We build research robots to order for university laboratories that study navigation and handling. We need a wheeled base with an arm and room for each laboratory's own apparatus.

1. **Travel.** It turns where it stands and sets off in any direction, with arm and sensors facing the way it goes. Its heading must hold when one wheel slips.
2. **Pace.** At least 0.6 m/s on dry indoor floors, and ramps up to 1 in 20.
3. **Access.** It passes a doorway 1,100 mm wide and 2,000 mm high with the arm drawn in. Mass is 200 kg at most.
4. **Arm.** Five axes and a gripper, 1 kg at full stretch, and at least 550 mm from shoulder to finger tips. It picks up objects 25 mm thick from a bench 900 mm high, 150 mm in from the edge.
5. **Apparatus.** At least 0.3 m² of free surface, 0.9 to 1.1 m above the floor. It also carries two readouts, each 184 mm wide, 74 mm high and 62 mm deep.
6. **Energy.** 24 V on board, 600 W, and three hours of mixed work. One person changes the batteries from the side and lifts no more than 25 kg at a time.
7. **Stopping.** A stop control is in reach from every side. When it is pressed, the base halts and the arm keeps its load up.
8. **Contact.** Touching an obstacle ahead stops the robot before any fixed part reaches it.
9. **Volume and price.** Ten a year, each fitted out differently. We aim at 30,000 euros each in parts and shop hours.
10. **Maker.** A small machine and sheet-metal shop. There is no money for dies or moulds, and one fitter builds each robot.

---

**1. The brief in newtons**

I budget 165 kg, so the three wheels carry 165 × 9.81 / 3 = 540 N each on average. A 1 in 20 ramp asks 81 N, and rolling at 2% asks 32 N, so the base needs 113 N. At the arm's shoulder, 1 kg at 610 mm makes 6.0 N m. With the arm's own weight I estimate 13.5 N m, still to be tested.

**2. A heading that one slipping wheel cannot change**

- Two driven wheels and a castor are cheapest. But 10 mm of slip on a 600 mm track turns the robot by 1 degree.
- Three wheels, each driven and steered by its own motors, need six motors and amplifiers. That is four more of each to pay for.
- I link all three wheels by gears: one motor drives them and one steers them. The turret turns with the wheels, so arm and sensors face the travel. The chassis never turns.

**3. Wheels that roll while they steer**

Each 203 mm wheel stands 58 mm beside its steering axis. The last bevel pair is 16:28, the same ratio as 58:101.5, so steering rolls the wheel round its foot instead of dragging it. What remains is the 38 mm tyre twisting on the spot: 3 × 540 × 0.7 × 0.0095 = 11 N m. The steering gives 32 N m through a 3:1 gearhead and a 36:1 worm, which also holds the heading without a brake.

**4. Two motions down one leg**

- The drive enters the central housing from below and the steering from above. In each leg a 12 mm drive shaft runs inside a 30 mm steering tube, and bevel gears turn both corners.
- The drive motor gives 1.1 N m. Two spur stages make 17:1, so 17.5 N m is left after losses. At the tyres that is 17.5 × 28/16 / 0.1015 = 302 N before bevel losses, or 216 N at the 10 A that check 6 allows, against 113 N.
- Speed is 740 deg/s × 16/28 at a radius of 101.5 mm, or 0.75 m/s.

**5. Legs carry, and the tub hangs on them**

With the wheel turned outward, a leg's root takes 540 × 364 mm = 197 N m. The 68 mm tube with its 42 mm bore sees 7.5 MPa there; strength does not settle its size, since 47 mm bearings must fit inside. On the axle the wheel-side 6004 bearing takes 540 × 87.5/58.5 = 808 N, against a static rating of about 5 kN. The tub hangs on the legs through rubber mounts, so its welds need not be accurate.

**6. Batteries that one person can lift**

One 24 V block would weigh 37 kg. Two 12 V, 60 Ah batteries weigh 18.5 kg each. With two doors and a hold-down bar off, each lifts 13 mm over its tray's lip and comes straight out.

**7. Decks on threaded rods**

M10 rods carry an aluminium deck at 1,003 mm and an acrylic shelf at 1,227 mm. Nuts set the deck's height and cut sleeves the shelf's, so each order can differ. Free of the arm and two stop buttons, the deck keeps about 0.34 m². The two readouts stack between brackets on the turret.

**8. Arm motors that stay in the body**

A motor with its brake weighs 0.42 kg. Placed at elbow and wrist, two of them add 0.42 × 9.81 × (0.222 + 0.444) = 2.7 N m at the shoulder. That motor would then bear about 16 N m, against its 10.5. Chains from the body avoid this, and they also take the forearm's moment back to the body.

| Axis | Needed, N m | Rated, N m |
|---|---|---|
| Waist | about 2, to accelerate | 5 |
| Shoulder | 13.5 − 7 = 6.5 | 10.5 |
| Elbow | 7 | 10 |
| Wrist pitch | 1.6 for the load | 3.2 |
| Wrist roll | 0.5, load 50 mm off axis | 1.6 |

All five use the same 66:1 gear motor, which serves the price. At the elbow's peak of 20 N m its chain pulls 20 / 0.0364 = 549 N; ANSI 25 chain breaks at about 3.5 kN. Shoulder and elbow turn on bronze bushes, the waist and the roll on ball bearings.

**9. A grip that may stall**

A screw pushes a nut that swings both fingers. Its motor's current is limited, so the nut pushes with 290 N at most. Each pad then presses with 145 × 11.5/54 = 31 N. Two pads at a friction of 0.5 hold 31 N, against 9.8 N.

**10. Cables through turning joints**

The turret turns without end, so power, data and the stop loop cross a slip ring. The waist turns 175 degrees each way between pins. There a 10 mm loom of loose cores passes the spindle's 15 mm bore and takes the twist.

**11. Stopping**

Three buttons on the cover, two on the deck, a knob, a console button and two bumper switches lie in one loop that drops the contactor. Spring brakes then hold 0.03 × 66 × 8 = 15.8 N m at shoulder and elbow, 5.3 N m at the pitch and 0.03 × 66 × 1.5 = 3.0 N m at the roll. The bumper's toes stand 517 mm ahead of the column; a tyre reaches 479.5 mm.

**Made to drawing**

- Chassis, turret and cases: laser-cut, folded 5052 aluminium. Clinch nuts give thin sheet its threads.
- Knees: sand cast in A356. One pattern serves all thirty a year, and one T-shaped core makes both passages.
- Housings and foot boxes: milled from blocks. Seats that must line up are bored in one set-up where the shape allows.
- Shafts, tubes and hubs: turned; ball-bearing seats on steel are ground.
- Reducer gears: hobbed and hardened.
- Arm plates and large sprockets: laser-cut 6061, with reamed seats and milled teeth.

**Bought**

Motors, bevel gears, worm set, bearings, chains, slip ring, contactor, converters and sonars.

**Assembly**

1. Build the central housing with column, reducer and drive motor. Screw the bare worm in along its wheel, then fit its bearings.
2. Hang each foot in its knee, fill the legs, and bolt them on with the feet parallel.
3. Clamp this train into the tub. Fit the steering motor and wheels, and trim the wheels against a straightedge.
4. Add boards, batteries, cover and doors.
5. Bolt on the turret, then the bumper, instruments, deck and arm.
6. Thread the loom's contacts down the waist before they are latched into their plugs.

**Service**

Refill the worm's grease yearly through its nipple. Oil the chains, and take up wear with the slotted motors and guides.

**Check against the brief**

1. Turning on the spot, heading: met by the gearing.
2. Pace: met, 0.75 m/s, but only forward and while check 8's sonars see a clear lane. Ramp: pull met. Stability is to be tested, because the support edge comes within 189 − 58 = 131 mm of the column.
3. Doorway: met, about 775 mm wide at the worst heading, and 1,259 + 620 = 1,879 mm high even with the arm upright. The wider bumper of check 8 makes it 2 × (378 + 58 + 19) = 910 mm wide, which still passes. Mass: met, 165 kg estimated, which leaves 35 kg for the bumper plate, the chain guards and the apparatus.
4. Payload: met on the estimated moments. Reach: met, 620 mm. Object: met, the pads open to 32 mm at their narrow end. Bench: met. With the upper arm at its lower limit the hand reaches 825 mm from the column, which is 208 mm past the edge after the bumper and a 100 mm standoff.
5. Surface: met, 0.34 m² at 1,003 mm. Readouts: met.
6. 24 V: met. 600 W: to be tested. All motors at their ratings would draw 583 W before electronics and some 22 W of brake coils, so the drive's amplifier holds its lasting current to 10 A, not 14, which saves 96 W and still pulls 216 N. That makes 583 − 96 + 22 = 509 W and leaves 91 W for the electronics, whose share is to be tested. Three hours: to be tested; 1,440 Wh × 0.7 / 3 allows a mean of 336 W. Battery lift: met, 18.5 kg.
7. Stop controls: met from every side. The three on the cover sit only 375 mm above the floor, where a person must stoop, so two more stand at the deck's front corners, 1,003 mm up. From behind, a hand finds the console's button, which does not latch; a latching one must replace it. Base: to be tested, because its spring brake can pull 2.5 × 17 × 28/16 / 0.1015 = 733 N, which may lift a wheel at full speed. Stopping the motor's 2.4 kg rotor, 60 mm across and worth ½ × 2.4 × (17 × 28/16 × 30/101.5)² = 93 kg at the tyres, takes its share. Down the ramp that leaves (733 − 81) × 165 / 258 + 81 = 498 N. Along the travel the support edge is never nearer to the column than √(189² − 58²) = 180 mm, so a wheel lifts with a centre of gravity above 1,619 × 180 / 498 = 585 mm, and a tenth lower for each 18 mm that arm and apparatus bring it ahead. If the loaded robot's lies higher, a weaker brake must be fitted, and check 8's stops grow with it. Arm: met at shoulder, elbow, pitch and roll, and the gripper's M6 screw does not run back under load. Without a brake, a load held off the roll axis could turn the hand slowly, so the roll motor has the same brake as the others. Its 18 mm more bring the rim of the motor's tail to √(82² + 65.5²) = 105 mm from the wrist's axis, and the forearm's nearest spacer begins at 116 mm. The waist has no brake, to save cost; on a level floor the load's weight does not turn its upright axis. On a 1 in 20 ramp up to 13.5 / 20 = 0.7 N m does, and whether the shorted motor's friction holds that is to be tested. If it does not, the waist needs a brake too, and its pedestal 18 mm more height.
8. Contact: missed at full speed, beside the bumper, and for obstacles above or below its rod. A table top meets the turret first, and a low box can pass under the rod to a tyre. From 0.25 m/s I estimate a 16 mm stop, or 17 mm down the ramp, within the bumper's remaining 22 mm. The bumper is also narrower than the wheels' lane, and there is none behind. So the base exceeds 0.25 m/s only forward, while the front sonars see a clear lane. That guard is to be tested. A light sprung bumper plate, still to be worked out, must span the wheels' lane from just clear of a ramp's foot up to the deck, carry the front sonars, and slide back further than a full-speed stop down the ramp: 3 × 5 mm while the brake closes and 1,000 × 0.75² × 258 / (2 × (733 − 81)) = 111 mm after, or 126 mm. Ahead of a tyre that adds 479.5 + 126 − 517 = 89 mm, and leaves 208 − 150 + 100 − 89 = 69 mm at the bench for the plate's thickness and the standoff, because touching the bench would trip it. Since no bumper stands behind, the base backs only while a person who sees the way holds the meter panel's second toggle, which springs back. The bumper plate and the chain guards of check 10 are not in the model that follows, and hold up its release.
9. Price: not costed; parts and shop hours must be added up against the 30,000 euros before release. One drive motor, one steering motor, five like arm motors and no hard tooling serve it.
10. Maker: no dies or permanent moulds, but the knees' sand moulds need a pattern and a core box. The builder must say whether there is money for these; if not, the knees must be milled from blocks. One fitter: to be tested, since the running gear needs a hoist to reach the tub. The arm's chains run open, which keeps them light and easy to adjust but leaves places where fingers can be caught. Sheet guards must close them, yet let the forearm fold between the upper arm's plates and the hand's motors swing between the forearm's. They are still to be worked out, and add to the arm's 13.5 N m.

design.py (build123d, millimetres) builds the pieces and their assembly, and ends with product, the parts list, where each made piece names the folder of its shop programs. Its other words: bodies: what moves as one, the first standing still; joins: how the copies of a body hold; joints: a tree, each at 0 in the pose drawn; stops: copies that meet at the end of a range; loops: pins that close a linkage; couples: gears, screws, belts and cables; followers: pushed along until they touch; rolls: how it runs on the floor; springs: their two ends; cables: drawn only; order: each copy with the way it comes from, and how far; show: about six seconds of the product at work; along: threaded on before the wire is fixed; pushed: stays until it is moved on; yearly: how many are made in a year; spec: the ratings, loads, sizes and flows of such a product; drives: what moves each axis; tools: tool points with their payload. Part 1 of 6:

FILE: design.py
"""Three-wheel synchro-drive research robot with instrument decks and a chain-driven five-axis arm."""

from functools import cache
from math import acos, atan2, cos, degrees, hypot, pi, radians, sin, tan

from build123d import *


# ---- Fits and standard parts
LEAD = 0.5  # lead-in chamfer on shaft ends, spigots and seats
TIGHT = 0.02  # on a shaft that is pressed into a hub
SNUG, WORM_SNUG, SMALL_SNUG = 0.012, 0.01, 0.008  # on a shaft's bearing seats, k5 to m5; the housings are J7, and the bearings have C3 clearance
SHRUNK = 0.03  # off the bore of a gear that is warmed to go on
PLAY = 0.04  # off a shaft or spigot that turns or slips in its bore
FLOAT = 0.1  # end play
LINK_FLOAT = 0.3  # end play on each side of elbow and wrist, where plates of stock thickness lie in the stack
BACKLASH, FOOT_BACKLASH = 0.03, 0.08  # off a bevel gear's tooth, in modules; the foot's pair is not in the steering's train
CABLE_HOLE = 16  # for a nylon cable bush
PITCH = {3: 0.5, 4: 0.7, 5: 0.8, 6: 1, 8: 1.25, 10: 1.5}  # ISO 261 coarse
CLEAR = {3: 3.4, 4: 4.5, 5: 5.5, 6: 6.6, 8: 9, 10: 11}  # ISO 273 medium
CAP_HEAD = {3: (5.5, 2.5), 4: (7, 3), 5: (8.5, 4), 6: (10, 5), 8: (13, 6), 10: (16, 8)}  # ISO 4762: head, key
BUTTON_HEAD = {3: (5.7, 1.65, 2), 4: (7.6, 2.2, 2.5), 5: (9.5, 2.75, 3)}  # ISO 7380: head, height, key
CLINCH = {3: (4.2, 6.3, 1.5), 4: (5.4, 7.9, 2), 5: (6.4, 8.7, 2)}  # self-clinching nut: hole, body, height
DOG = (4, 10, 2.5, 2)  # ISO 4028 set screw: thread, length, and its dog's diameter and length
NUT = {8: (13, 4), 6: (10, 5.2), 10: (16, 8.4)}  # ISO 4032, and ISO 4035 for M8: across flats, height
DOWEL, DOWEL_PROUD, STOP_PIN = (5, 12), 5, (3, 8)  # ISO 2338
HOUSING_DOWEL, HOUSING_DOWEL_SUNK = (8, 16), 9  # ISO 2338 m6 in reamed holes; two hold the bearing seats of two housings in line
DOWEL_SLOT = (9, 8.02)  # for the second of them, in the housing that comes off: length, width
SHIM = (22, 32, 0.5)  # a pack of DIN 988 shim rings, made up at assembly in steps of 0.05: bore, outside, mean thickness
SMALL_SHIM = (19, 26, SHIM[2])
CIRCLIP, CIRCLIP_GROOVE = (1.75, 4.4, 6.4, 2.5), (49.5, 1.85)  # DIN 472 for a 47 bore: thickness, back, lug, eye; diameter, width
SEAL = {"worm": (10, 22, 7), "wheel": (45, 60, 7)}  # DIN 3760 A: shaft, outside, width
NIPPLE = (6, 5.5, 7)  # DIN 71412 A: thread, its length, across flats
BEARING = {"7201": (12, 32, 10), "6000": (10, 26, 8), "6002": (15, 32, 9), "6004": (20, 42, 12), "6005": (25, 47, 12), "6008": (40, 68, 15),
           "6802": (15, 24, 5), "6804": (20, 32, 7), "6805": (25, 37, 7), "6903": (17, 30, 7)}  # ISO 15: bore, outside, width
# Parallel keys DIN 6885 A, each of its shaft's size; the steering gears' is the low form, for the hollow shafts: width, height, length, depth in the shaft
KEY = {"shaft": (4, 4, 18, 2.5), "spur": (5, 5, 16, 3), "drive": (5, 5, 32, 3), "axle": (5, 5, 12, 3), "wheel": (6, 6, 14, 3.5),
       "steer": (8, 5, 16, 3.1), "worm": (8, 7, 28, 4), "flange": (10, 8, 28, 5)}

# ---- Running gear; x runs out along a leg
LEG_ANGLE, LEG_COUNT = -80, 3
FOOT_R, LEG_Z = 378, 255
WHEEL_D, WHEEL_W, WHEEL_OFFSET = 203, 38, 58
AXLE_Z = WHEEL_D / 2
RIM_D, DISH_D, WHEEL_WEB = 132, 116, 18
BOX, BOX_BACK, BOX_FRONT, BOX_BORE, BOX_LID, BOX_PITCH = 76, 37, 32, 62, 6, 54
BOX_SEAT, BOX_PILOT, LID_SEAT = 23, 40, 26
SPINDLE_FLANGE_D, SPINDLE_FLANGE_T, SPINDLE_PCD = 74, 10, 58
TRIM_HOLE, TRIM_SEAT, TRIM_SUNK, TRIM_WASHER, PINION_ROOM = 9, 15, 9, 3, 24  # the foot's two screws have 3 degrees of play each way
KNEE_D, KNEE_ROOT, KNEE_NOSE, KNEE_ROUND, KNEE_PCD = 87, 72, 33, 22, 78
KNEE_BARREL, KNEE_UNDER, NECK_D, NECK_END = 74, 47, 63, 104
KNEE_SLOPE, KNEE_FLAT = 36, 10
KNEE_BORE, KNEE_ROOM = 64, 38  # round the gears
KNEE_STACK = 98  # where the lower bearing ends, over the circlip
KNEE_LID, KNEE_LID_PITCH = (88, 80, 3), 72
LEG_D, LEG_BORE, LEG_SPIGOT = 68, 42, 66
LEG_FLANGE_D, LEG_FLANGE_T, LEG_FLAT, LEG_PCD, KNEE_FLANGE_T, DRIVER_WAY = 112, 8, 49, 98, 6, 8
TUBE_D, TUBE_SEAT, TUBE_BORE, SHAFT_D = 30, 25, 14, 12
NEEDLE_D, NEEDLE_W, THRUST_T = 16, 10, 1.5  # HK 1210 needle bearing
# Bevel gears, each measured from the apex of its cone: module, teeth, mate's teeth, face, bore, hub, back
STEER_BEVEL = (2, 30, 30, 9, TUBE_SEAT - SHRUNK, 38, 56)
DRIVE_BEVEL = (2, 21, 21, 8.5, SHAFT_D - TIGHT, 22, 36)
KNEE_BEVEL = (*DRIVE_BEVEL[:4], SHAFT_D + PLAY / 2, *DRIVE_BEVEL[5:])  # slips on over its key, between thrust washer and end washer: in the foot nothing could back a press
CENTRE_BEVEL = (*DRIVE_BEVEL[:4], 15, 26, 53)  # its long hub takes the torque of all three legs
FOOT_PINION = (2, 16, 28, 9, SHAFT_D - TIGHT, 22, 42)  # 16 : 28 is wheel offset : wheel radius, so that steering rolls the wheel
AXLE_BEVEL = (2, 28, 16, 9, 17 - SHRUNK, 30, LID_SEAT)
SEAT_AT = STEER_BEVEL[-1]
TUBE_END = DRIVE_BEVEL[-1] + THRUST_T + FLOAT
SPINDLE_END = FOOT_PINION[-1] + THRUST_T + FLOAT
SHAFT_END, FOOT_SHAFT_END, AXLE_COLLAR, END_WASHER = 16.6, 21.3, 13, 1.2
STEER_KEY, DRIVE_KEY, CENTRE_KEY, PINION_KEY, AXLE_KEY = 47, 26.5, 36, 32, 20

# ---- Central housing and steering
HUB_FLAT, HUB_CORNER, HUB_HALF, HUB_PCD = 64, 78, 50, 92
HUB_TOP = SEAT_AT + BEARING["6005"][2]
WORM_Z, WORM_M, WORM_RATIO, WORM_D = 350, 2, 36, 24  # one start; a 3 : 1 gearhead on the motor makes 108 : 1
WORM_WHEEL, WORM_HUB = (WORM_M * WORM_RATIO, 20, 30), (SEAL["wheel"][0], 30)  # pitch diameter, width, bore; diameter, length
WORM_RIM = WORM_WHEEL[0] + 3 * WORM_M
WORM_OFFSET = (WORM_D + WORM_WHEEL[0]) / 2
WORM_FOOT = WORM_Z + WORM_WHEEL[1] / 2 - WORM_HUB[1]
WORM_KEY = WORM_FOOT + WORM_HUB[1] / 2
WORM_BOX, WORM_BOX_SIDE, WORM_BOX_TOP, WORM_ROOM, WORM_WAY_D, WORM_PCD = 58, 72, 385, 84, 29, 40
WORM_SCREWS, WORM_DOWELS = [(48, -18), (-48, -18), (36, 38), (-36, 38)], [(-46, 8), (46, 8)]
WORM_FLOOR, RELIEF_Z = WORM_Z - WORM_WHEEL[1] / 2 - 2, 368  # the grease stands between these
WORM_SPIGOT, WORM_LID, WORM_CAP_ROOM, WORM_SEAL_AT = 3, 6, 25, 4.5
WORM_END = WORM_BOX - WORM_SPIGOT
CAP_D, CAP_T, CAP_SUNK = 124, 20, 11.5
BELL_L, BELL_FOOT, BELL_PILOT, BELL_FLANGE = 76, 50, 50, 104
COUPLING, COUPLING_AT, COUPLING_SCREWS = (25, 28), 10, (5, 23)
GEARHEAD_L, STUB_D, STUB_L, SHAFT_FLAT = 32, 10, 18, 0.5
STEER_MOTOR_D, STEER_MOTOR_L, STEER_MOTOR_PCD = 82, 113, 93
COLUMN_D, COLUMN_COLLAR, COLUMN_NECK, FLANGE_FOOT = 40, 46, 35, 480
FLANGE_D, FLANGE_T, FLANGE_PCD, FLANGE_WAY = 118, 12, 96, (-40, 0)
SLIP_D, SLIP_H, SLIP_PCD = 99, 60, 109

# ---- Drive reducer, 17 : 1
SPUR_M, SPUR_PINION, SPUR_FIRST, SPUR_OUTPUT, SPUR_W, SPUR_L, SPUR_BORE = 1.5, 20, 80, 85, 16, 20, 15
SPUR_BOSS, SPUR_HUB = 19, 28
COUNTER_X = SPUR_M * (SPUR_PINION + SPUR_OUTPUT) / 2
MOTOR_X = COUNTER_X + SPUR_M * (SPUR_PINION + SPUR_FIRST) / 2
CASE_L, CASE_W, CASE_X, CASE_FLOOR, BRACE_T = 290, 160, 65, 12, 12
CASE_SCREWS = [(x, y) for x in (-62, 65, 192) for y in ((-74.5, 74.5) if x == CASE_X else (-62, 62))]
CASE_DOWELS = [(-45, 70), (175, -70)]
BRACE_Z = LEG_Z - HUB_HALF - BRACE_T
GEAR_Z = BRACE_Z - 2 * SPUR_L
DRIVE_MOTOR_D, DRIVE_MOTOR_L, DRIVE_MOTOR_PITCH, DRIVE_MOTOR_PILOT = 108, 190, 92, 50
MOTOR_JOURNAL, MOTOR_TAP, PINION_WASHER = 20, (5, 12.5), (5.3, 20, 1.5)  # the shaft's end has a DIN 332 D centre hole, M5
ARMATURE_END = 1 - BRACE_T - SPUR_L

# ---- Chassis
APOTHEM, SKIN, FLOOR_T = 295, 3, 4
TUB_Z, COVER_TOP = 130, 505
WELL_R, WELL_TOP, WELL_HALF = 147, 205, 118
LEG_NOTCH, NOTCH_DEEP = 96, 42  # 5 clear of the knee screws' heads, which are drawn through it; flat below, over the wheel's well
WELL_ANGLE = degrees(acos((FOOT_R - APOTHEM + SKIN) / WELL_R))
LATCH_Y, LATCH, STOP_Z, STOP_HOLE = 105, (32, 54, 12), 375, 22  # stop button in a 22 mm panel hole, IEC 60947-5-1
LATCH_PITCH = 36
DOOR_JAMB, DOOR_GAP, DOOR_PITCH, LUG = 24, 0.5, (274, 210), (38, 20, 5)
SILL, SILL_SCREWS = 25, [(APOTHEM - 16, y) for y in (-125, 0, 125)]
STEER_HOME = (85, 60)  # radius and bearing of the steering's home sensor
ISOLATOR_AT, CHARGER_AT = (-60, 450), (-115, 450)
MOUNT_R, MOUNT_Y, STOOL, STOOL_BEND = 190, 47, (50, 178, 57, 8), 14
MOUNT_D, MOUNT_H, MOUNT_NECK, MOUNT_BORE, MOUNT_WASHER = 40, 15, 22, 14, 3
CLAMP, CLAMP_GAP, CLAMP_SUNK = (124, 46, 24), 1, 10
BATTERY, BATTERY_R, TIE_Y, BAR = (152, 168, 300), 184, 87.5, (25, 200, 5)
BATTERY_POST, HAND_HOLD, TRAY_LIPS = (-50, 55), (90, 22, 14), (50, 16)
PANEL_R, PANEL, PANEL_T, PANEL_SCREWS = 214, (280, 340, 45), 5, [(-28, -100), (-28, 100)]
VENT, VENT_COUNT, FLOOR_VENT_R, TOP_VENT_R = (50, 8), 12, 65, 130
FLOOR_Z = TUB_Z + FLOOR_T
# Boards: size, hole pitch
AMPLIFIER, COMPUTER, DRIVER = ((110, 80), (100, 70)), ((160, 100), (150, 90)), ((90, 80), (80, 70))
BOARD_T, BOARD_LIFT = 1.6, 10
AMP_SOCKETS = {"plus": (-46, 4.76), "minus": (-46, -4.76), "motor": (0, 31), "control": (-12, -32), "brake": (22, -32)}
HEAT_PAD, HEAT_PAD_AT = (64, 30), (0, 12)
PORTS = {"amplifier 1": (-58, 43), "amplifier 2": (-39, 43), "encoder 1": (-22, 43), "encoder 2": (-8, 43), "home": (5, 43), "supply": (72, 28), "stop": (-72, 20), "joystick": (-73, -14),
         **{f"sonar {k + 1}": (19 + 14 * k, 43) for k in range(4)}, **{f"link {k + 1}": (73, 6 - 14 * k) for k in range(3)},
         "bus 1": (-44, -41), "bus 2": (0, -41), "bus 3": (44, -41)}
DRIVER_SOCKETS = {"supply": (0, -33), "stop": (-20, -33), "logic": (-17, 31), "arm": (17, 31)}
AMPLIFIER_AT, COMPUTER_AT = [(68, 200), (-68, 200)], (0, 90)
CONTACTOR_AT, FUSE_AT, STRIP_AT, SWITCHED_AT = (95, 295), (20, 295), (-75, 314), (-75, 268)
CONTACTOR, FUSE, STRIP = (60, 45, 50), (50, 24, 28), (95, 30, 22)

# ---- Turret
TURRET_Z, TURRET_TOP, TURRET_FLOOR, TURRET_LID = 515, 785, 6, 5
SIDE_X, SIDE_Y, END_X, END_Y = 298, 300, 420, 90
WINDOW, WINDOWS = (84, 32), [(-170, 661, 90), (170, 661, 90), (-54, 558, 0), (54, 558, 0)]  # x, z, turned
SLOT, SLOT_Z, PANE_LAP = (226, 36), 755, 6
SIDE_PANEL, SIDE_PANEL_Z = (480, 188, 1), 623
SONAR_OFF, SONAR_Z, SONAR_D, SONAR_PITCH = 57, 748, 32, 38
SONAR_FLANGE = 8
# Two more sonars look ahead and down through the front hatch; their beams hold the wheels' whole lane, down to the floor, from 0.55 m before the bumper
AHEAD_AT, AHEAD_PITCH, AHEAD_DIP, AHEAD_WAY = (403, 585), 64, 20, 36  # x and z of their bracket's face
AHEAD_BRACKET, AHEAD_FEET = (120, 30, 348), [(360, -40), (360, 40)]  # width, height over the sonars, heel
HATCH, HATCH_Z, HATCH_PITCH, EARTH_AT = (168, 164, 2), 606, (148, 146), (275, 577)
HATCH_PULL, HATCH_PULL_AT = (66, 42, 16), (0, -28)
PULL_BARB = (20, 0.6, 4)  # width, height, lead-in
GAUGE_AT, GAUGE, AERIAL_AT = (-388, 0), (40, 64), (-358, -150)
CONVERTER, CONVERTER_AT = (200, 100, 50), [(0, -170), (0, 170)]
TURRET_STRIP_AT, LID_WAYS = (-150, 0), [(0, 40), (-253, -110)]
MODEM, MODEM_AT = (130, 70, 30), (-280, -90)
LID_WAY_D = 56
BUMPER_Y, BUMPER_T, HANGER_X, HANGER_W = 232, 6, 300, 24  # the hangers pass the cover's corners at 28 mm; ISO 13854 asks 25 for a finger
BUMPER_Z, BUMPER_SWING, BUMPER_PIN, HANGER_SLOT = 550, 5, 8, 42
FLAG, FLAG_Z, SPRING_X, SPRING = 20, 630, 323, (1.25, 10, 18, 7.5)  # wire, mean diameter, fitted length, turns
FLAG_LAP = 1.5  # past its sensor's axis: the bumper trips at 1.1 degrees, 6 mm at the rod
CHEEK_T, CHEEK_SCREWS = 10, (236, 262)
STRUT_TOP, STRUT_LEAN, STRUT_L, STRUT_D, STRUT_SLOT = (310, 410), 31, 220, 28, 44
BUMPER_ROD, SHOE_TOE = (508, 230, 12), (508, 138)  # x, z, diameter

# ---- Decks and instruments
DECK_Z, DECK_T, DECK_REAR, DECK_FRONT, DECK_HOLE = 1003, 6, -295, 405, 130
SHELF_Z, SHELF_T, SHELF_FRONT = 1227, 12, -75
POST_X, POST_Y, SHELF_POST_X, SLEEVE_D, WASHER_T = 272, 252, -100, 16, 2
DECK_STOPS = [(325, -190), (325, 190)]  # stop buttons at the deck's front corners
TIN = 1.5  # sheet of the instrument cases
LIP, ENTRY_Z, ENTRY_D = 16, 60, 40
METER_BOX, METER_AT = (148, 260, 196), (-148, -162)
METER_ROWS, METER_X, KNOB_X, LAMP_X = [88, 116, 144, 172], -5, -47, (36, 55)
METER, KNOB, DISPLAY = (40, 17), (14, 14), (54, 22)
TOGGLE_X, TOGGLE_Z, DISPLAY_X, DISPLAY_Z, RED_KNOB_Z = (-53, -18, 0, 18, 53), 60, 37, 36, 14
GREY_CASE, GREY_AT, GREY_SCREWS = (320, 260, 160), (96, -155), [(145, 131), (126, 136)]
DRIVER_AT, LOGIC_AT = [(-100, -60), (0, -60), (100, -60)], (0, 55)
READOUT, READOUT_AT, READOUT_Z = (62, 184, 74), (-331, 35), (790, 877)
CONSOLE, CONSOLE_LOW, CONSOLE_AT = (156, 130, 80), 40, (-160, -173)
JOYSTICK_AT, BUTTON_AT = (0, 12), (52, -25)
SHELF_BOARD_AT, DECK_STRIP_AT = (-165, -130), (-130, 70)

# ---- Arm; across it, z is measured from its middle plane toward the near side
WAIST_X, SHOULDER_X, SHOULDER_Z, LINK, FORE_LINK = 322, 352, 1259, 222, 221.5  # for chains of 106 and 100 links
UPPER_ANGLE, FORE_ANGLE, HAND_ANGLE = 48, 167.5, 238
PLATE = 3
PED_REAR, PED_FRONT, PED_TOP, PED_HALF, PED_T = 252, 373, 1161, 67, 6
ARM_FOOT_REAR, SHELVES = 85, {"foot": (DECK_Z, 8), "mid": (1032, 8), "top": (1151, 10)}  # underside, thickness
PED_SCREWS_X, ARM_BOLTS = (264, 313, 358), [(x, y) for x in (110, 345) for y in (-45, 45)]
PED_SPARE_Z = (1051, 1144)  # two spare holes in each side, for accessories
WAIST_MOTOR_AT, WAIST_CHAIN_Z, WAIST_SENSOR_AT = (279, 34), 1022, (296, -30)  # for a chain of 42 links
LOOM_D, LOOM_BEND, WAIST_BORE = 10, 40, 15  # the arm's loom of 50 cores, the radius of its bends at the waist, and its way through the spindle
WAIST_LOWER, WAIST_UPPER, WAIST_LEDGE = "6804", "6805", 2.5  # the spindle's bearings, and the width of the ledge behind each outer ring
WAIST_LOWER_Z = SHELVES["mid"][0]  # the lower bearing goes in from below, so that its ledge holds the arm down
WAIST_SHANK, WAIST_PILOT = 22.5, 28  # the shank passes freely through the upper bearing, and the pilot centres the body's floor
WAIST_SWING, STOP_PROUD = 175, 2.5
WAIST_STOP_R = STOP_PIN[0] / 2 / sin(radians(180 - WAIST_SWING) / 2)  # two pins, which meet at each end of the swing
TAKE_UP = 3  # of the motors' slots
JUNCTION, JUNCTION_AT, ARM_WAY = (62, 44, 36), (208, 36), (178, -14)
BODY_REAR, BODY_FRONT, BODY_Z, BODY_TOP, BODY_T = 166, 374, 1164, 1283, 6
BODY_SCREWS_X, BODY_SCREWS_Z = (200, 272, 353), (1181, 1270)
BIG_MOTOR_AT, PITCH_MOTOR_AT, BODY_SENSOR_AT = (223.5, 1259), (225.5, 1195), (286, 1259)  # for chains of 86 and 68 links
PITCH_PLATE, PITCH_POSTS, PITCH_POST_L = (56, 42), (44, 30), 25  # the pitch motor stands inboard, 9 mm from its chain
# Home marks: one hole in each axis's wheel, on its sensor's circle; radius, angle, diameter
BIG_MARK, WRIST_MARK, ROLL_MARK = (SHOULDER_X - BODY_SENSOR_AT[0], 90, 4), (18.5, 150, 3), (22.5, 90, 3)
BODY_IN, UPPER_IN, FORE_IN, WRIST_IN = 64, 43, 37, 21  # inner faces of the side plates
BIG_CHAIN, ELBOW_CHAIN, PITCH_CHAIN, RELAY_CHAIN = 52, 27.6, -30, -14  # chain planes
CHAIN_PITCH, ROLLER_D, TOOTH_W = 6.35, 3.3, 2.5  # ANSI 25 chain
MOTOR_TEETH, BIG_TEETH, LINK_TEETH, WRIST_TEETH = 9, 72, 36, 24
PIN_D, BUSH_D, BUSH_FLANGE, BOSS_D, BOSS_PCD, BOSS_T = 10, 14, 1.5, 34, 26, 8
UPPER_SPACERS, FORE_SPACERS, SPACER_D, LAND_D = [(60, 0), (120, 0)], [(72, 0), (100, 0)], 10, 32
# Chain guides: where they are set, their diameter, and the ends of the slots in which they are pushed on as the chains wear
UPPER_GUIDE, UPPER_GUIDE_D, UPPER_SLOT = (108, -38.4), 13, (-46, -26)
FORE_GUIDE, FORE_GUIDE_D, FORE_SLOT = (140, 32), 19, (42, 22)
FORE_SENSOR = (FORE_LINK - WRIST_MARK[0], 0)
GEARMOTOR, GEARMOTOR_PCD, GEARMOTOR_PILOT, GEARMOTOR_SHAFT = [(35, 32), (32, 54), (44, 24)], 26, 12, (6, 32)  # gearbox, motor, encoder
MOTOR_BRAKE = (35, 18)  # between motor and encoder of shoulder, elbow, pitch and roll
CROSS_S, CROSS_T, CROSS_BELOW, CROSS_SCREWS, ROLL_SENSOR = (44, 80), 6, 40, (-22, 30), (0, ROLL_MARK[0])
ROLL_M, ROLL_PINION, ROLL_WHEEL, ROLL_S, ROLL_W = 1, 36, 54, 54, 8
ROLL_SCREW_S = ROLL_S + ROLL_W + 5
ROLL_NOSE = 17.5  # across the shoulders at the roll bearings' inner rings
ROLL_OFFSET = ROLL_M * (ROLL_PINION + ROLL_WHEEL) / 2
GRIP_MOTOR_S, PALM_S, PALM, PALM_SLOT, PALM_SCREW = 36, 89, (54, 22, 30), 20, 4
PIVOT_S, PIVOT_B, PIVOT_D, FINGER_L, FINGER_T, FINGER_ARM, LOBE_D = 112, 20, 4, 64, 12, 11.5, 6
PAD, PAD_B, LEAD_THREAD = (20, 12, 3), 9, 22
FINGER_SWING = (-5, 13)
NUT_L, NUT_TRAVEL = 12, [round(FINGER_ARM * sin(radians(a)), 2) for a in FINGER_SWING]
LEAD_END = PIVOT_S + NUT_L / 2 + NUT_TRAVEL[1]
COLLAR = (3.2, 9, 0.8)  # ISO 7093 washer on the lead screw's end: it stops the nut where the fingers are wide open

DOWN, UP = (Align.CENTER, Align.CENTER, Align.MAX), (Align.CENTER, Align.CENTER, Align.MIN)


# ======================================================================= sketches and features
def polar(r, angle):
    return r * cos(radians(angle)), r * sin(radians(angle))


def ring_of(pcd, count, start=0):
    return [polar(pcd / 2, start + 360 * k / count) for k in range(count)]


def grid(dx, dy, x=0, y=0):
    return [(x + i * dx / 2, y + j * dy / 2) for i in (-1, 1) for j in (-1, 1)]


def pair(dx, x=0, y=0):
    return [(x - dx / 2, y), (x + dx / 2, y)]


def level(z, way=1):
    """The face at height z, looking up or down; x and y keep their meaning when it looks up."""
    return Plane((0, 0, z), (1, 0, 0), (0, 0, way))


def radial(r, z, angle=0):
    """The face at radius r and height z that looks out from the z axis."""
    return Plane((*polar(r, angle), z), (0, 0, 1), (*polar(1, angle), 0))


def housing(size):
    """The bore and depth of a ball bearing's seat."""
    return BEARING[size][1:]


def anticlockwise(corners):
    area = sum(a[0] * b[1] - a[1] * b[0] for a, b in zip(corners, [*corners[1:], corners[0]]))
    return list(corners if area > 0 else corners[::-1])


def outline(*corners):
    """A flat outline; a third number rounds that corner."""
    with BuildSketch() as s:
        Polygon(*[c[:2] for c in anticlockwise(corners)], align=None)
        for x, y, *radius in corners:
            if any(radius):
                fillet(s.vertices().sort_by_distance((x, y, 0))[0], radius[0])
    return s.sketch


def folded(path, t, r=None):
    """The section of folded sheet that lies to the left of the path, with inner bend radius r."""
    r, points = r or t, [Vector(p) for p in path]
    left = [Vector(a.Y - b.Y, b.X - a.X).normalized() for a, b in zip(points, points[1:])]
    this, other = [], []
    for k, p in enumerate(points):
        a, b = left[max(k - 1, 0)], left[min(k, len(left) - 1)]
        q, turn = p + (a + b) * (t / (1 + a.dot(b))), a.cross(b).Z
        radii = (0, 0) if abs(turn) < 1e-6 else (r + t, r) if turn > 0 else (r, r + t)
        this.append((p.X, p.Y, radii[0]))
        other.append((q.X, q.Y, radii[1]))
    return outline(*this, *other[::-1])


def half_section(*corners, lead=LEAD):
    """The (r, z) section of a turned piece, with a lead-in on every square outside corner."""
    points, broken = [Vector(c) for c in anticlockwise(corners)], []
    for a, p, b in zip([points[-1], *points], points, [*points[1:], points[0]]):
        u, v = p - a, b - p
        size = min(lead, 0.4 * u.length, 0.4 * v.length)
        square = size >= 0.3 and p.X > 0 and u.normalized().cross(v.normalized()).Z > 0.99
        broken += [p - u.normalized() * size, p + v.normalized() * size] if square else [p]
    return Plane.XZ * outline(*[(p.X, p.Y) for p in broken])


def stepped(start, outside, bore=0, lead=LEAD):
    """The section of a stepped shaft or sleeve; outside and bore list (diameter, where it ends)."""
    def side(steps):
        begins = [start, *(end for _, end in steps)]
        return [p for (d, end), begin in zip(steps, begins) for p in ((d / 2, begin), (d / 2, end))]
    return half_section(*side(outside), *side(bore if isinstance(bore, list) else [(bore, outside[-1][1])])[::-1], lead=lead)


def sink(face, points, section):
    """Cuts a round section into the face at each point."""
    tool = Solid.revolve(section.face(), 360, Axis.Z)
    with Locations(*[face.location * Pos(x, y) for x, y in points]):
        add(tool, mode=Mode.SUBTRACT)


def drill(face, points, d, depth):
    sink(face, points, stepped(-depth, [(d, 0)], lead=0))


def counterbore(face, points, screw, depth, sunk=None):
    head = CAP_HEAD[screw][0] + 1
    sink(face, points, stepped(-depth, [(CLEAR[screw], -(sunk or screw + 0.5)), (head, 0)], lead=0))


def seat(face, points, d, depth):
    """A bored or reamed seat with its lead-in."""
    sink(face, points, half_section((0, 0), (d / 2 + LEAD, 0), (d / 2, -LEAD), (d / 2, -depth), (0, -depth), lead=0))


def dowel_seats(face, points, depth):
    """A reamed seat for the first dowel, and for the second a slot that points at it: the pair locates and clocks, however their distance scatters."""
    (x0, y0), (x1, y1) = points
    seat(face, [(x0, y0)], HOUSING_DOWEL[0], depth)
    mouth = Plane(face.location * Location((x1, y1), degrees(atan2(y1 - y0, x1 - x0))))
    with BuildSketch(mouth) as slot:
        SlotOverall(*DOWEL_SLOT)
    extrude(slot.sketch, -HOUSING_DOWEL_SUNK, mode=Mode.SUBTRACT)
    with BuildSketch(mouth.offset(-LEAD)) as lead_in:
        SlotOverall(*DOWEL_SLOT)
    extrude(lead_in.sketch, LEAD, taper=-45, mode=Mode.SUBTRACT)


def tap(face, points, d, depth):
    """A blind thread, with its core hole three pitches deeper."""
    core, deep = (d - PITCH[d]) / 2, depth + 3 * PITCH[d]
    sink(face, points, half_section((0, 0), (d / 2, 0), (d / 2, -depth), (core, -depth), (core, -deep), (0, -deep - core * tan(radians(20))), lead=0))


def key_seat(d, z, key, angle=0):
    """The closed seat of a parallel key in a shaft along z."""
    width, high, length, sunk = KEY[key]
    with BuildSketch(Plane((*polar(d / 2 - sunk, angle), z), (0, 0, 1), (*polar(1, angle), 0))) as s:
        SlotOverall(length, width)
    extrude(s.sketch, high, mode=Mode.SUBTRACT)


def keyway_top(d, key):
    _, high, _, sunk = KEY[key]
    return d / 2 - sunk + high + 0.3


def keyway(d, key):
    """The keyway through a hub along z, on its +x side."""
    Box(keyway_top(d, key), KEY[key][0], 2 * TURRET_TOP, align=(Align.MIN, Align.CENTER, Align.CENTER), mode=Mode.SUBTRACT)


def flat(r, start, end, angle=0):
    """A flat at radius r on a piece along z."""
    with Locations(radial(r, (start + end) / 2, angle)):
        Box(end - start, 2 * r, r, align=UP, mode=Mode.SUBTRACT)


def tooth_angle(m, teeth, r, backlash):
    """Half the angle that an involute tooth of 20 degrees takes up at radius r."""
    pitch_r, alpha = m * teeth / 2, radians(20)
    there = acos(min(pitch_r * cos(alpha) / r, 1))
    return (pi * m / 2 - backlash) / (2 * pitch_r) + tan(alpha) - alpha - tan(there) + there


def round_of(teeth, runs):
    """A closed outline that repeats these runs of (r, angle) points: two make a line, three an arc."""
    edges = []
    for k in range(teeth):
        for run in runs:
            points = [(*polar(r, degrees(a) + 360 * k / teeth), 0) for r, a in run]
            edges.append(Edge.make_line(*points) if len(run) == 2 else Edge.make_three_point_arc(*points))
    return Face(Wire(edges))


def spur_teeth(m, teeth):
    """The outline of a spur gear, with a tooth on +x."""
    pitch_r = m * teeth / 2
    root, tip, step = pitch_r - 1.25 * m, pitch_r + m, 2 * pi / teeth
    foot = max(root, pitch_r * cos(radians(20)))
    flank = [(r, tooth_angle(m, teeth, r, 0.06 * m)) for r in (foot, (foot + tip) / 2, tip)]
    rise, low = [(r, -a) for r, a in flank], flank[0][1]
    under = [[(root, -low), rise[0]], [flank[0], (root, low)]] if foot > root else []
    return round_of(teeth, [rise, [rise[-1], (tip, 0), flank[-1]], flank[::-1], *under, [(root, low), (root, step / 2), (root, step - low)]])


def pitch_radius(teeth):
    return CHAIN_PITCH / 2 / sin(pi / teeth)


def sprocket_teeth(teeth):
    """The outline of an ANSI 25 sprocket, with a roller's seat on +x."""
    r, gap, high, lean = pitch_radius(teeth), ROLLER_D / 2 + 0.1, 2.4, radians(20)
    low, top = (r - gap * sin(lean), gap * cos(lean)), (r + high, gap / cos(lean) + high * tan(lean))
    (r1, a1), (r2, a2) = [(hypot(*p), atan2(p[1], p[0])) for p in (low, top)]
    return round_of(teeth, [[(r2, -a2), (r1, -a1)], [(r1, -a1), (r - gap, 0), (r1, a1)], [(r1, a1), (r2, a2)], [(r2, a2), (r2, 2 * pi / teeth - a2)]])


def tangents(wheels):
    """The direction from each wheel's centre to where a band leaves it for the next; a wheel that presses on the band's back has a negative radius."""
    return [degrees(atan2((b - a).Y, (b - a).X) - acos((ra - rb) / (b - a).length)) for (a, ra), (b, rb) in zip(wheels, wheels[1:] + wheels[:1])]


def band(wheels):
    """The outline round these wheels, which are listed anticlockwise as (centre, radius)."""
    leaves, edges = tangents(wheels), []
    for k, (centre, r) in enumerate(wheels):
        start, end, (after, next_r) = leaves[k - 1], leaves[k], wheels[(k + 1) % len(wheels)]
        turn = (end - start) % 360 - (360 if r < 0 else 0)
        arc = [centre + Vector(polar(r, a)) for a in (start, start + turn / 2, end)]
        edges += [Edge.make_three_point_arc(*arc), Edge.make_line(arc[-1], after + Vector(polar(next_r, end)))]
    return Face(Wire(edges))


# ======================================================================= bought parts
def socket(z, key, depth):
    with BuildSketch(level(z)) as s:
        RegularPolygon(key / 2, 6, major_radius=False)
    extrude(s.sketch, -depth, mode=Mode.SUBTRACT)


@cache
def make_cap_screw(d, length):
    head, key = CAP_HEAD[d]
    with BuildPart() as p:
        revolve(stepped(-length, [(d, 0), (head, d)], lead=0.1 * d), Axis.Z)
        socket(d, key, 0.55 * d)
    return p.part


@cache
def make_button_screw(d, length):
    head, high, key = BUTTON_HEAD[d]
    with BuildPart() as p:
        with BuildSketch(Plane.XZ):
            with BuildLine():
                Polyline((0.62 * key, high), (0, high), (0, -length), (0.4 * d, -length), (d / 2, 0.1 * d - length), (d / 2, 0), (head / 2, 0), (head / 2, 0.15 * high))
                RadiusArc((0.62 * key, high), (head / 2, 0.15 * high), 0.6 * head)
            make_face()
        revolve(axis=Axis.Z)
        socket(high, key, 0.6 * high)
    return p.part


@cache
def make_set_screw(d, length):
    with BuildPart() as p:
        revolve(stepped(-length, [(d, 0)], lead=0.1 * d), Axis.Z)
        socket(0, d / 2, 0.4 * length)
    return p.part


def make_dog_screw():
    d, length, dog, nose = DOG
    with BuildPart() as p:
        revolve(stepped(-length, [(dog - PLAY, nose - length), (d, 0)], lead=0), Axis.Z)
        socket(0, d / 2, 2.5)
    return p.part


def make_shoulder_screw():
    """ISO 7379, 8 x 8 with an M6 thread; the shoulder stands on z = 0."""
    with BuildPart() as p:
        revolve(stepped(-9.5, [(6, 0), (BUMPER_PIN - PLAY, 8), (13, 13.5)], lead=0.3), Axis.Z)
        socket(13.5, 4, 3.3)
    return p.part


@cache
def make_clinch_nut(d):
    hole, body, high = CLINCH[d]
    with BuildPart() as p:
        revolve(stepped(-0.9, [(hole, 0), (body, high)], d, 0), Axis.Z)
    return p.part


def make_bumper_spring():
    """As fitted, with both ends ground flat."""
    wire_d, d, length, turns = SPRING
    with BuildPart() as p:
        with BuildLine():
            coil = Helix(length / turns, length, d / 2)
        with BuildSketch(Plane(coil @ 0, z_dir=coil % 0)):
            Circle(wire_d / 2)
        sweep(is_frenet=True)
        Box(2 * d, 2 * d, length, align=UP, mode=Mode.INTERSECT)
    return p.part


def make_coupling():
    with BuildPart() as p:
        revolve(stepped(0, [COUPLING], STUB_D + PLAY, 1), Axis.Z)
        for z in COUPLING_SCREWS:
            drill(radial(COUPLING[0] / 2, z, 180), [(0, 0)], 5, COUPLING[0] / 2)
    return p.part


@cache
def make_nut(d):
    flats, high = NUT[d]
    with BuildPart() as p:
        with BuildSketch():
            RegularPolygon(flats / 2, 6, major_radius=False)
            Circle(d / 2, mode=Mode.SUBTRACT)
        extrude(amount=high)
    return p.part


@cache
def make_ring(bore, d, length, lead=0):
    """A washer, pin, rod or plain sleeve that stands on z = 0."""
    with BuildPart() as p:
        revolve(stepped(0, [(d, length)], bore, lead), Axis.Z)
    return p.part


def make_rod(d, length):
    with BuildPart() as p:
        revolve(stepped(-length, [(d, 0)], lead=0.1 * d), Axis.Z)
    return p.part


def race(size):
    """The outside diameter of a ball bearing's inner ring."""
    bore, outside, _ = BEARING[size]
    return bore + 0.32 * (outside - bore)


@cache
def make_inner_ring(size):
    return make_ring(BEARING[size][0], race(size), BEARING[size][2], 0.3)


def make_outer_ring(size):
    return make_ring(race(size) + 0.1, BEARING[size][1], BEARING[size][2], 0.3)


@cache
def make_key(key):
    width, high, length, _ = KEY[key]
    with BuildPart() as p:
        with BuildSketch(Plane((0, 0, 0), (0, 0, 1), (1, 0, 0))):
            SlotOverall(length, width)
        extrude(amount=high)
    return p.part


@cache
def make_bevel(sizes, key, collar=None, backlash=BACKLASH):
    """A straight bevel gear with its apex at the origin, and a tooth and its keyway on +x."""
    m, teeth, mate, face, bore, hub, back = sizes
    cone, far = atan2(teeth, mate), m * hypot(teeth, mate) / 2
    virtual = teeth / cos(cone)

    def point(height, share=1.0):
        return share * (far * sin(cone) + height * cos(cone)), share * (far * cos(cone) - height * sin(cone))

    near, heel = 1 - face / far, point(-1.8 * m)
    toe = point(-1.6 * m, near)
    dish = toe[0] - bore / 2 if sizes == STEER_BEVEL else 0  # the steering gear is dished round the drive gear
    nose = [(hub / 2, back - 1), (collar / 2, back - 1), (collar / 2, back)] if collar else [(hub / 2, back)]
    flank = []
    for height in (-1.25 * m, -0.35 * m, 0.35 * m, 1.05 * m):
        r, z = point(height)
        half = (pi / virtual - tooth_angle(m, virtual, m * virtual / 2 + height, backlash * m)) / cos(cone)
        flank.append((r * cos(half) / z, r * sin(half) / z))
    gap = anticlockwise(flank + [(flank[-1][0] * 1.1, 0)] + [(x, -y) for x, y in flank[::-1]])
    cutter = Solid.make_loft([Wire.make_polygon([(x * z, y * z, z) for x, y in gap]) for z in (toe[1] / 2, heel[1] + 1)], True)
    with BuildPart() as p:
        revolve(half_section(toe, point(m, near), point(m), heel, (hub / 2, heel[1]), *nose, (bore / 2, back), (bore / 2, toe[1] + dish), lead=0), Axis.Z)
        with PolarLocations(0, teeth, 180 / teeth):
            add(cutter, mode=Mode.SUBTRACT)
        keyway(bore, key)
    return p.part


def make_tyre():
    bonded = (RIM_D + FLOAT) / 2
    with BuildPart() as p:
        revolve(Plane.XZ * outline((bonded, -WHEEL_W / 2), (WHEEL_D / 2, -WHEEL_W / 2, 7), (WHEEL_D / 2, WHEEL_W / 2, 7), (bonded, WHEEL_W / 2)), Axis.Z)
    return p.part


def make_drive_motor():
    """Case with square flange, brake and encoder; the shaft points down."""
    with BuildPart() as p:
        revolve(stepped(-3, [(DRIVE_MOTOR_PILOT - PLAY, 0), (DRIVE_MOTOR_D, DRIVE_MOTOR_L), (84, DRIVE_MOTOR_L + 36), (55, DRIVE_MOTOR_L + 60)],
                        [(MOTOR_JOURNAL + 0.08, 20), (61, 160), (SPUR_BORE + 0.08, 200), (0, DRIVE_MOTOR_L + 60)], 1), Axis.Z)
        with BuildSketch():
            RectangleRounded(DRIVE_MOTOR_D + 4, DRIVE_MOTOR_D + 4, 10)
            Circle(DRIVE_MOTOR_D / 2 - 10, mode=Mode.SUBTRACT)
        extrude(amount=10)
        drill(level(10), grid(DRIVE_MOTOR_PITCH, DRIVE_MOTOR_PITCH), CLEAR[6], 10)
    return p.part


def make_drive_armature():
    """The pinion slips on over its key, and a screw in the shaft's end draws it against the shoulder: no press loads the motor's bearings."""
    with BuildPart() as p:
        revolve(stepped(ARMATURE_END, [(SPUR_BORE - PLAY, -BRACE_T), (MOTOR_JOURNAL + TIGHT, 20 + FLOAT), (60, 160 - FLOAT), (SPUR_BORE + TIGHT, 198)]), Axis.Z)
        key_seat(SPUR_BORE, -BRACE_T - SPUR_L / 2, "spur")
        tap(level(ARMATURE_END, -1), [(0, 0)], *MOTOR_TAP)
    return p.part


def make_steering_motor():
    """Case with gearhead and encoder; the shaft points down."""
    with BuildPart() as p:
        revolve(stepped(-GEARHEAD_L, [(BELL_PILOT - PLAY, 0), (BELL_FLANGE, 6), (STEER_MOTOR_D, STEER_MOTOR_L), (55, STEER_MOTOR_L + 26)],
                        [(STUB_D + 0.08, 15), (45, 95), (STUB_D + 0.08, 115), (0, STEER_MOTOR_L + 26)], 1), Axis.Z)
        drill(level(6), ring_of(STEER_MOTOR_PCD, 4, 45), CLEAR[4], 6)
        for angle in (0, 180):
            flat(STEER_MOTOR_D / 2 + 1, 0, 6, angle)
    return p.part


def make_steering_armature():
    """The armature and the gearhead's output shaft, as one"""
    with BuildPart() as p:
        revolve(stepped(-GEARHEAD_L - STUB_L, [(STUB_D + TIGHT, 15 + FLOAT), (44, 95 - FLOAT), (STUB_D + TIGHT, 113)]), Axis.Z)
        flat(STUB_D / 2 - SHAFT_FLAT, -GEARHEAD_L - STUB_L, -GEARHEAD_L - 3, 180)
    return p.part


def make_worm():
    """Its thread, 28 over the tips, is drawn as the pitch cylinder"""
    bore, _, width = BEARING["7201"]
    inner, end = WORM_END - width, WORM_BOX + COUPLING_AT + 12
    with BuildPart() as p:
        revolve(stepped(-WORM_END, [(bore + WORM_SNUG, -inner), (17, -20), (WORM_D - 0.4, 20), (17, inner), (bore + WORM_SNUG, WORM_END), (STUB_D + TIGHT, end)]), Axis.Z)
        flat(STUB_D / 2 - SHAFT_FLAT, WORM_BOX + COUPLING_AT, end, 180)
    return p.part


def make_worm_wheel():
    """Its throat wraps the worm, and a seal runs on its hub. The teeth are drawn as their pitch surface"""
    _, width, bore = WORM_WHEEL
    with BuildPart() as p:
        revolve(stepped(WORM_FOOT - WORM_Z, [(WORM_HUB[0], -width / 2), (WORM_RIM, width / 2)], bore), Axis.Z)
        Torus(WORM_OFFSET, WORM_D / 2, mode=Mode.SUBTRACT)
        keyway(bore, "worm")
    return p.part


def make_shaft_seal(size):
    """Its back stands on z = 0, and its lip points up, to the grease."""
    shaft, outside, width = SEAL[size]
    lip, rim = shaft / 2, (outside + TIGHT) / 2
    with BuildPart() as p:
        revolve(half_section((lip + 1, 0), (rim, 0), (rim, width), (rim - 1.5, width), (rim - 1.5, 1.5), (lip + 2.5, 1.5), (lip + 2.5, width - 1),
                             (lip, width - 1), (lip, width - 2), (lip + 1, width - 4), lead=0.3), Axis.Z)
    return p.part


def make_circlip():
    """As it sits in its groove."""
    t, back, lug, eye = CIRCLIP
    r = CIRCLIP_GROOVE[0] / 2
    eyes = [polar(r - 0.6 * lug, side * 20) for side in (-1, 1)]
    with BuildPart() as p:
        with BuildSketch():
            Circle(r)
            with Locations((1, 0)):
                Circle(r - back + 1, mode=Mode.SUBTRACT)
            add(outline((0, 0), polar(2 * r, -20), polar(2 * r, 20)), mode=Mode.SUBTRACT)
            with Locations(*eyes):
                Circle(0.45 * lug)
                Circle(eye / 2, mode=Mode.SUBTRACT)
        extrude(amount=t)
    return p.part


def make_grease_fitting(head):
    """A nipple or relief valve; head lists (diameter, where it ends) over the hexagon."""
    d, length, flats = NIPPLE
    with BuildPart() as p:
        with BuildSketch():
            RegularPolygon(flats / 2, 6, major_radius=False)
        extrude(amount=3)
        revolve(stepped(-length, [(d, 3), *head], lead=0.6), Axis.Z)
    return p.part


def make_slip_stator():
    with BuildPart() as p:
        revolve(stepped(0, [(FLANGE_D, 4), (SLIP_D, SLIP_H)], 60.1), Axis.Z)
        drill(level(4), ring_of(SLIP_PCD, 3, 90), CLEAR[4], 4)
    return p.part


def make_slip_rotor():
    with BuildPart() as p:
        revolve(stepped(1, [(60, SLIP_H + FLOAT), (72, SLIP_H + 8)], COLUMN_D), Axis.Z)
    return p.part

def make_rubber_mount():
    """One half of a centre-bolted mount, as fitted; its neck lies in the stool's hole, below z = 0."""
    with BuildPart() as p:
        revolve(stepped(-STOOL[3] / 2, [(MOUNT_NECK, 0), (MOUNT_D, MOUNT_H)], MOUNT_BORE), Axis.Z)
    return p.part


def make_lock_nut():
    """ISO 7040 M8."""
    with BuildPart() as p:
        with BuildSketch():
            RegularPolygon(NUT[8][0] / 2, 6, major_radius=False)
        extrude(amount=6.8)
        Cylinder(6, 9.2, align=UP)
        drill(level(9.2), [(0, 0)], 8, 9.2)
    return p.part


def make_dowel(size):
    return make_ring(0, *size, 0.1 * size[0])


def make_heat_pad():
    with BuildPart() as p:
        Box(*HEAT_PAD, BOARD_LIFT, align=UP)
    return p.part


def make_battery():
    with BuildPart() as p:
        Box(*BATTERY, align=UP)
        fillet(p.edges().filter_by(Axis.Z), 8)
        with Locations(*[(BATTERY_POST[0], side * BATTERY_POST[1], BATTERY[2]) for side in (-1, 1)]):
            Cylinder(9, 16, align=UP)
        for angle in (0, 180):
            with BuildSketch(radial(BATTERY[0] / 2, BATTERY[2] - 40, angle)):
                SlotOverall(*HAND_HOLD[:2], rotation=90)
            extrude(amount=-HAND_HOLD[2], mode=Mode.SUBTRACT)
    return p.part


def make_eared_unit(size, screw=4):
    """A contactor, fuse holder, terminal strip, converter or junction box, with a fixing ear at each end."""
    length, width, high = size
    with BuildPart() as p:
        Box(length, width, 3, align=UP)
        Box(length - 20, width, high, align=UP)
        chamfer(p.edges().group_by(Axis.Z)[-1], 1.5)
        drill(level(3), ears(size), CLEAR[screw], 3)
    return p.part


def ears(size, x=0, y=0):
    return pair(size[0] - 10, x, y)


def make_pillar():
    with BuildPart() as p:
        with BuildSketch():
            RegularPolygon(2.75, 6, major_radius=False)
        extrude(amount=BOARD_LIFT)
        Cylinder(1.5, 6, align=DOWN)
        drill(level(BOARD_LIFT), [(0, 0)], 3, 7)
    return p.part


def make_latch():
    with BuildPart() as p:
        Box(LATCH[0], LATCH[1], LATCH[2], align=UP)
        fillet(p.edges().group_by(Axis.Z)[-1].filter_by(Axis.X), 4)
        sink(level(LATCH[2]), [(0, -LATCH_PITCH / 2), (0, LATCH_PITCH / 2)], stepped(-LATCH[2], [(CLEAR[4], 5 - LATCH[2]), (8.5, 0)], lead=0))
    return p.part


def make_mushroom(hole, cap, high, deep):
    """A push button or knob with a threaded barrel through the panel."""
    with BuildPart() as p:
        revolve(Plane.XZ * outline((0, -deep), (hole / 2, -deep), (hole / 2, 0), (hole / 2 + 3, 0), (hole / 2 + 3, high / 3), (hole / 2, high / 3),
                                   (hole / 2, high / 2), (cap / 2, high / 2), (cap / 2, high, high / 3), (0, high)), Axis.Z)
    return p.part


def make_sonar():
    with BuildPart() as p:
        with BuildSketch(level(-SKIN)):
            RectangleRounded(SONAR_PITCH + 12, SONAR_PITCH + 12, 5)
        extrude(amount=-SONAR_FLANGE)
        revolve(Plane.XZ * outline((0, -30), (SONAR_D / 2 - 0.3, -30), (SONAR_D / 2 - 0.3, 16, 8), (0, 16)), Axis.Z)
        drill(level(-SKIN), grid(SONAR_PITCH, SONAR_PITCH), 4, SONAR_FLANGE)
    return p.part


def make_panel_unit(cutout, deep, proud=2):
    """A meter, display or thumbwheel that is pushed into a rectangular cut-out as far as its bezel."""
    with BuildPart() as p:
        Box(*cutout, deep, align=DOWN)
        Box(cutout[0] + 3, cutout[1] + 3, proud, align=UP)
        with Locations((0, 0, proud)):
            Box(cutout[0] - 3, cutout[1] - 3, 1, align=DOWN, mode=Mode.SUBTRACT)
    return p.part


def make_hatch_pull():
    """A barb on each long wall catches behind the hatch."""
    (width, high, deep), (barb_w, barb, lead_in), back = HATCH_PULL, PULL_BARB, -HATCH[2]
    with BuildPart() as p:
        extrude(Plane.YZ * outline((high / 2, back), (high / 2, back - lead_in), (high / 2 + barb, back)), barb_w / 2, both=True)
        mirror(about=Plane.XZ)
        Box(*HATCH_PULL, align=DOWN)
        with BuildSketch():
            RectangleRounded(width + 6, high + 6, 3)
        extrude(amount=1.5)
        with BuildSketch(level(1.5)):
            RectangleRounded(width - 4, high - 4, 3)
        extrude(amount=-deep, mode=Mode.SUBTRACT)
    return p.part


def make_grommet(d, t):
    """For a hole d in sheet t thick, which lies below z = 0."""
    with BuildPart() as p:
        revolve(stepped(-t - 2, [(d + 3, -t), (d, 0), (d + 6, 2)], d - 5), Axis.Z)
    return p.part


def make_cable_bush(length):
    with BuildPart() as p:
        revolve(stepped(-length, [(CABLE_HOLE + TIGHT, 0), (CABLE_HOLE + 4, 2)], CABLE_HOLE - 2, 0.3), Axis.Z)
    return p.part


def make_lamp():
    with BuildPart() as p:
        revolve(Plane.XZ * outline((0, 0), (2.9, 0), (2.9, 1), (2.5, 1), (2.5, 8.6, 2.4), (0, 8.6)), Axis.Z)
        Box(3, 0.5, 4, align=DOWN)
    return p.part


def make_toggle():
    with BuildPart() as p:
        revolve(stepped(-TIN, [(6, 5), (3, 14.7)], lead=0), Axis.Z)
        with Locations((0, 0, -TIN)):
            Box(13, 8, 10, align=DOWN)
        with Locations((0, 0, -TIN - 10)):
            Box(10, 0.8, 5, align=DOWN)
    return p.part


def make_joystick():
    with BuildPart() as p:
        revolve(half_section((0, -30), (11, -30), (11, 0), (16, 0), (16, 4), (4, 12), (2.5, 12), (2.5, 24), (4.5, 44), (0, 44), lead=0), Axis.Z)
    return p.part


def make_aerial():
    with BuildPart() as p:
        revolve(stepped(-TURRET_LID - 4, [(6, 0), (18, 10), (12, 28), (3, 120)]), Axis.Z)
    return p.part


def make_readout():
    with BuildPart() as p:
        Box(*READOUT, align=UP)
        fillet(p.edges().filter_by(Axis.X), 2)
        with Locations((-READOUT[0] / 2, 0, READOUT[2] / 2)):
            Box(4, READOUT[1] - 24, READOUT[2] - 24, mode=Mode.SUBTRACT)
        for side in (-1, 1):
            drill(Plane((0, side * READOUT[1] / 2, READOUT[2] / 2), (1, 0, 0), (0, side, 0)), pair(24), 4, 8)
    return p.part


@cache
def make_gearmotor():
    """Gearbox and motor; the shaft points up from z = 0."""
    (box, a), (can, b), _ = GEARMOTOR
    with BuildPart() as p:
        revolve(stepped(-a - b, [(can, -a), (box, 0), (GEARMOTOR_PILOT - PLAY, 2)],
                        [(0, -12 - FLOAT), (9, -8 + FLOAT), (GEARMOTOR_SHAFT[0] + PLAY, 2)], 1), Axis.Z)
        drill(level(0), ring_of(GEARMOTOR_PCD, 4, 45), 3, 7)
    return p.part


def make_brake_motor():
    """The same gear motor with its maker's power-off brake on the rear shaft."""
    (_, a), (_, b), _ = GEARMOTOR
    with BuildPart() as p:
        add(make_gearmotor())
        revolve(stepped(-a - b - MOTOR_BRAKE[1], [(MOTOR_BRAKE[0], -a - b)], lead=1), Axis.Z)
    return p.part


def make_encoder():
    (_, a), (_, b), (d, c) = GEARMOTOR
    with BuildPart() as p:
        revolve(stepped(-a - b - c, [(22, 2 - a - b - c), (d, -a - b)], lead=1.5), Axis.Z)
    return p.part


@cache
def make_gearmotor_shaft():
    d, length = GEARMOTOR_SHAFT
    with BuildPart() as p:
        revolve(stepped(-12, [(8, -8), (d, length)]), Axis.Z)
        flat(d / 2 - SHAFT_FLAT, 6, length)
    return p.part


def make_motor_sprocket():
    """The flat of its bore drives it; the set screw only keeps it on."""
    d = GEARMOTOR_SHAFT[0]
    with BuildPart() as p:
        extrude(sprocket_teeth(MOTOR_TEETH), TOOTH_W / 2, both=True)
        Cylinder(6, 15.5, align=UP)
        with BuildSketch(level(15.5)):
            Circle(d / 2)
            split(bisect_by=Plane.YZ.offset(d / 2 - SHAFT_FLAT), keep=Keep.BOTTOM)
        extrude(amount=-20, mode=Mode.SUBTRACT)
        drill(Plane.YZ.offset(6), [(0, 10.5)], 3, 6)
    return p.part


def make_chain(teeth1, teeth2, span, turned1=0, turned2=0, guide=None, guide_d=0):
    """A closed ANSI 25 chain from a sprocket at the origin to one at span along x, each turned by its angle; a guide presses one run in."""
    half = 2.9
    wheels = [(Vector(0, 0), pitch_radius(teeth1), teeth1, turned1), (Vector(span, 0), pitch_radius(teeth2), teeth2, turned2)]
    if guide:
        wheels.insert(1 if guide[1] < 0 else 2, (Vector(guide), -guide_d / 2 - half, 0, 0))
    leaves, seated = tangents([wheel[:2] for wheel in wheels]), []
    for k, (centre, r, teeth, turned) in enumerate(wheels):
        start, turn = leaves[k - 1], (leaves[k] - leaves[k - 1]) % 360
        gaps = sorted(a for a in ((turned + 360 * n / teeth - start) % 360 for n in range(teeth)) if a <= turn) if teeth else [turn / 2 - 180]
        seated.append([centre + Vector(polar(r, start + a)) for a in gaps])
    rollers = [q for arc in seated for q in arc]
    for before, after in zip(seated, seated[1:] + seated[:1]):
        a, b = before[-1], after[0]
        links = round((b - a).length / CHAIN_PITCH)
        rollers += [a + (b - a) * (k / links) for k in range(1, links)]
    with BuildPart() as p:
        with BuildSketch(level(1.6), level(-3.6)):
            add(band([(centre, r + half) for centre, r, *_ in wheels]))
            add(band([(centre, r - half) for centre, r, *_ in wheels]), mode=Mode.SUBTRACT)
        extrude(amount=2)
        with Locations(*rollers):
            Cylinder(ROLLER_D / 2 - 0.1, 8)
    return p.part


def make_standoff():
    with BuildPart() as p:
        with BuildSketch():
            RegularPolygon(3.5, 6, major_radius=False)
            Circle(2, mode=Mode.SUBTRACT)
        extrude(amount=PITCH_POST_L)
    return p.part


def make_bush():
    """Flanged sintered bronze bush; the flange lies above z = 0."""
    with BuildPart() as p:
        revolve(stepped(-PLATE, [(BUSH_D + TIGHT, 0), (18, BUSH_FLANGE)], PIN_D, 0.3), Axis.Z)
    return p.part


def make_home_sensor():
    with BuildPart() as p:
        revolve(stepped(-5, [(5, 0), (8, 3), (5, 10)], lead=0.3), Axis.Z)
    return p.part
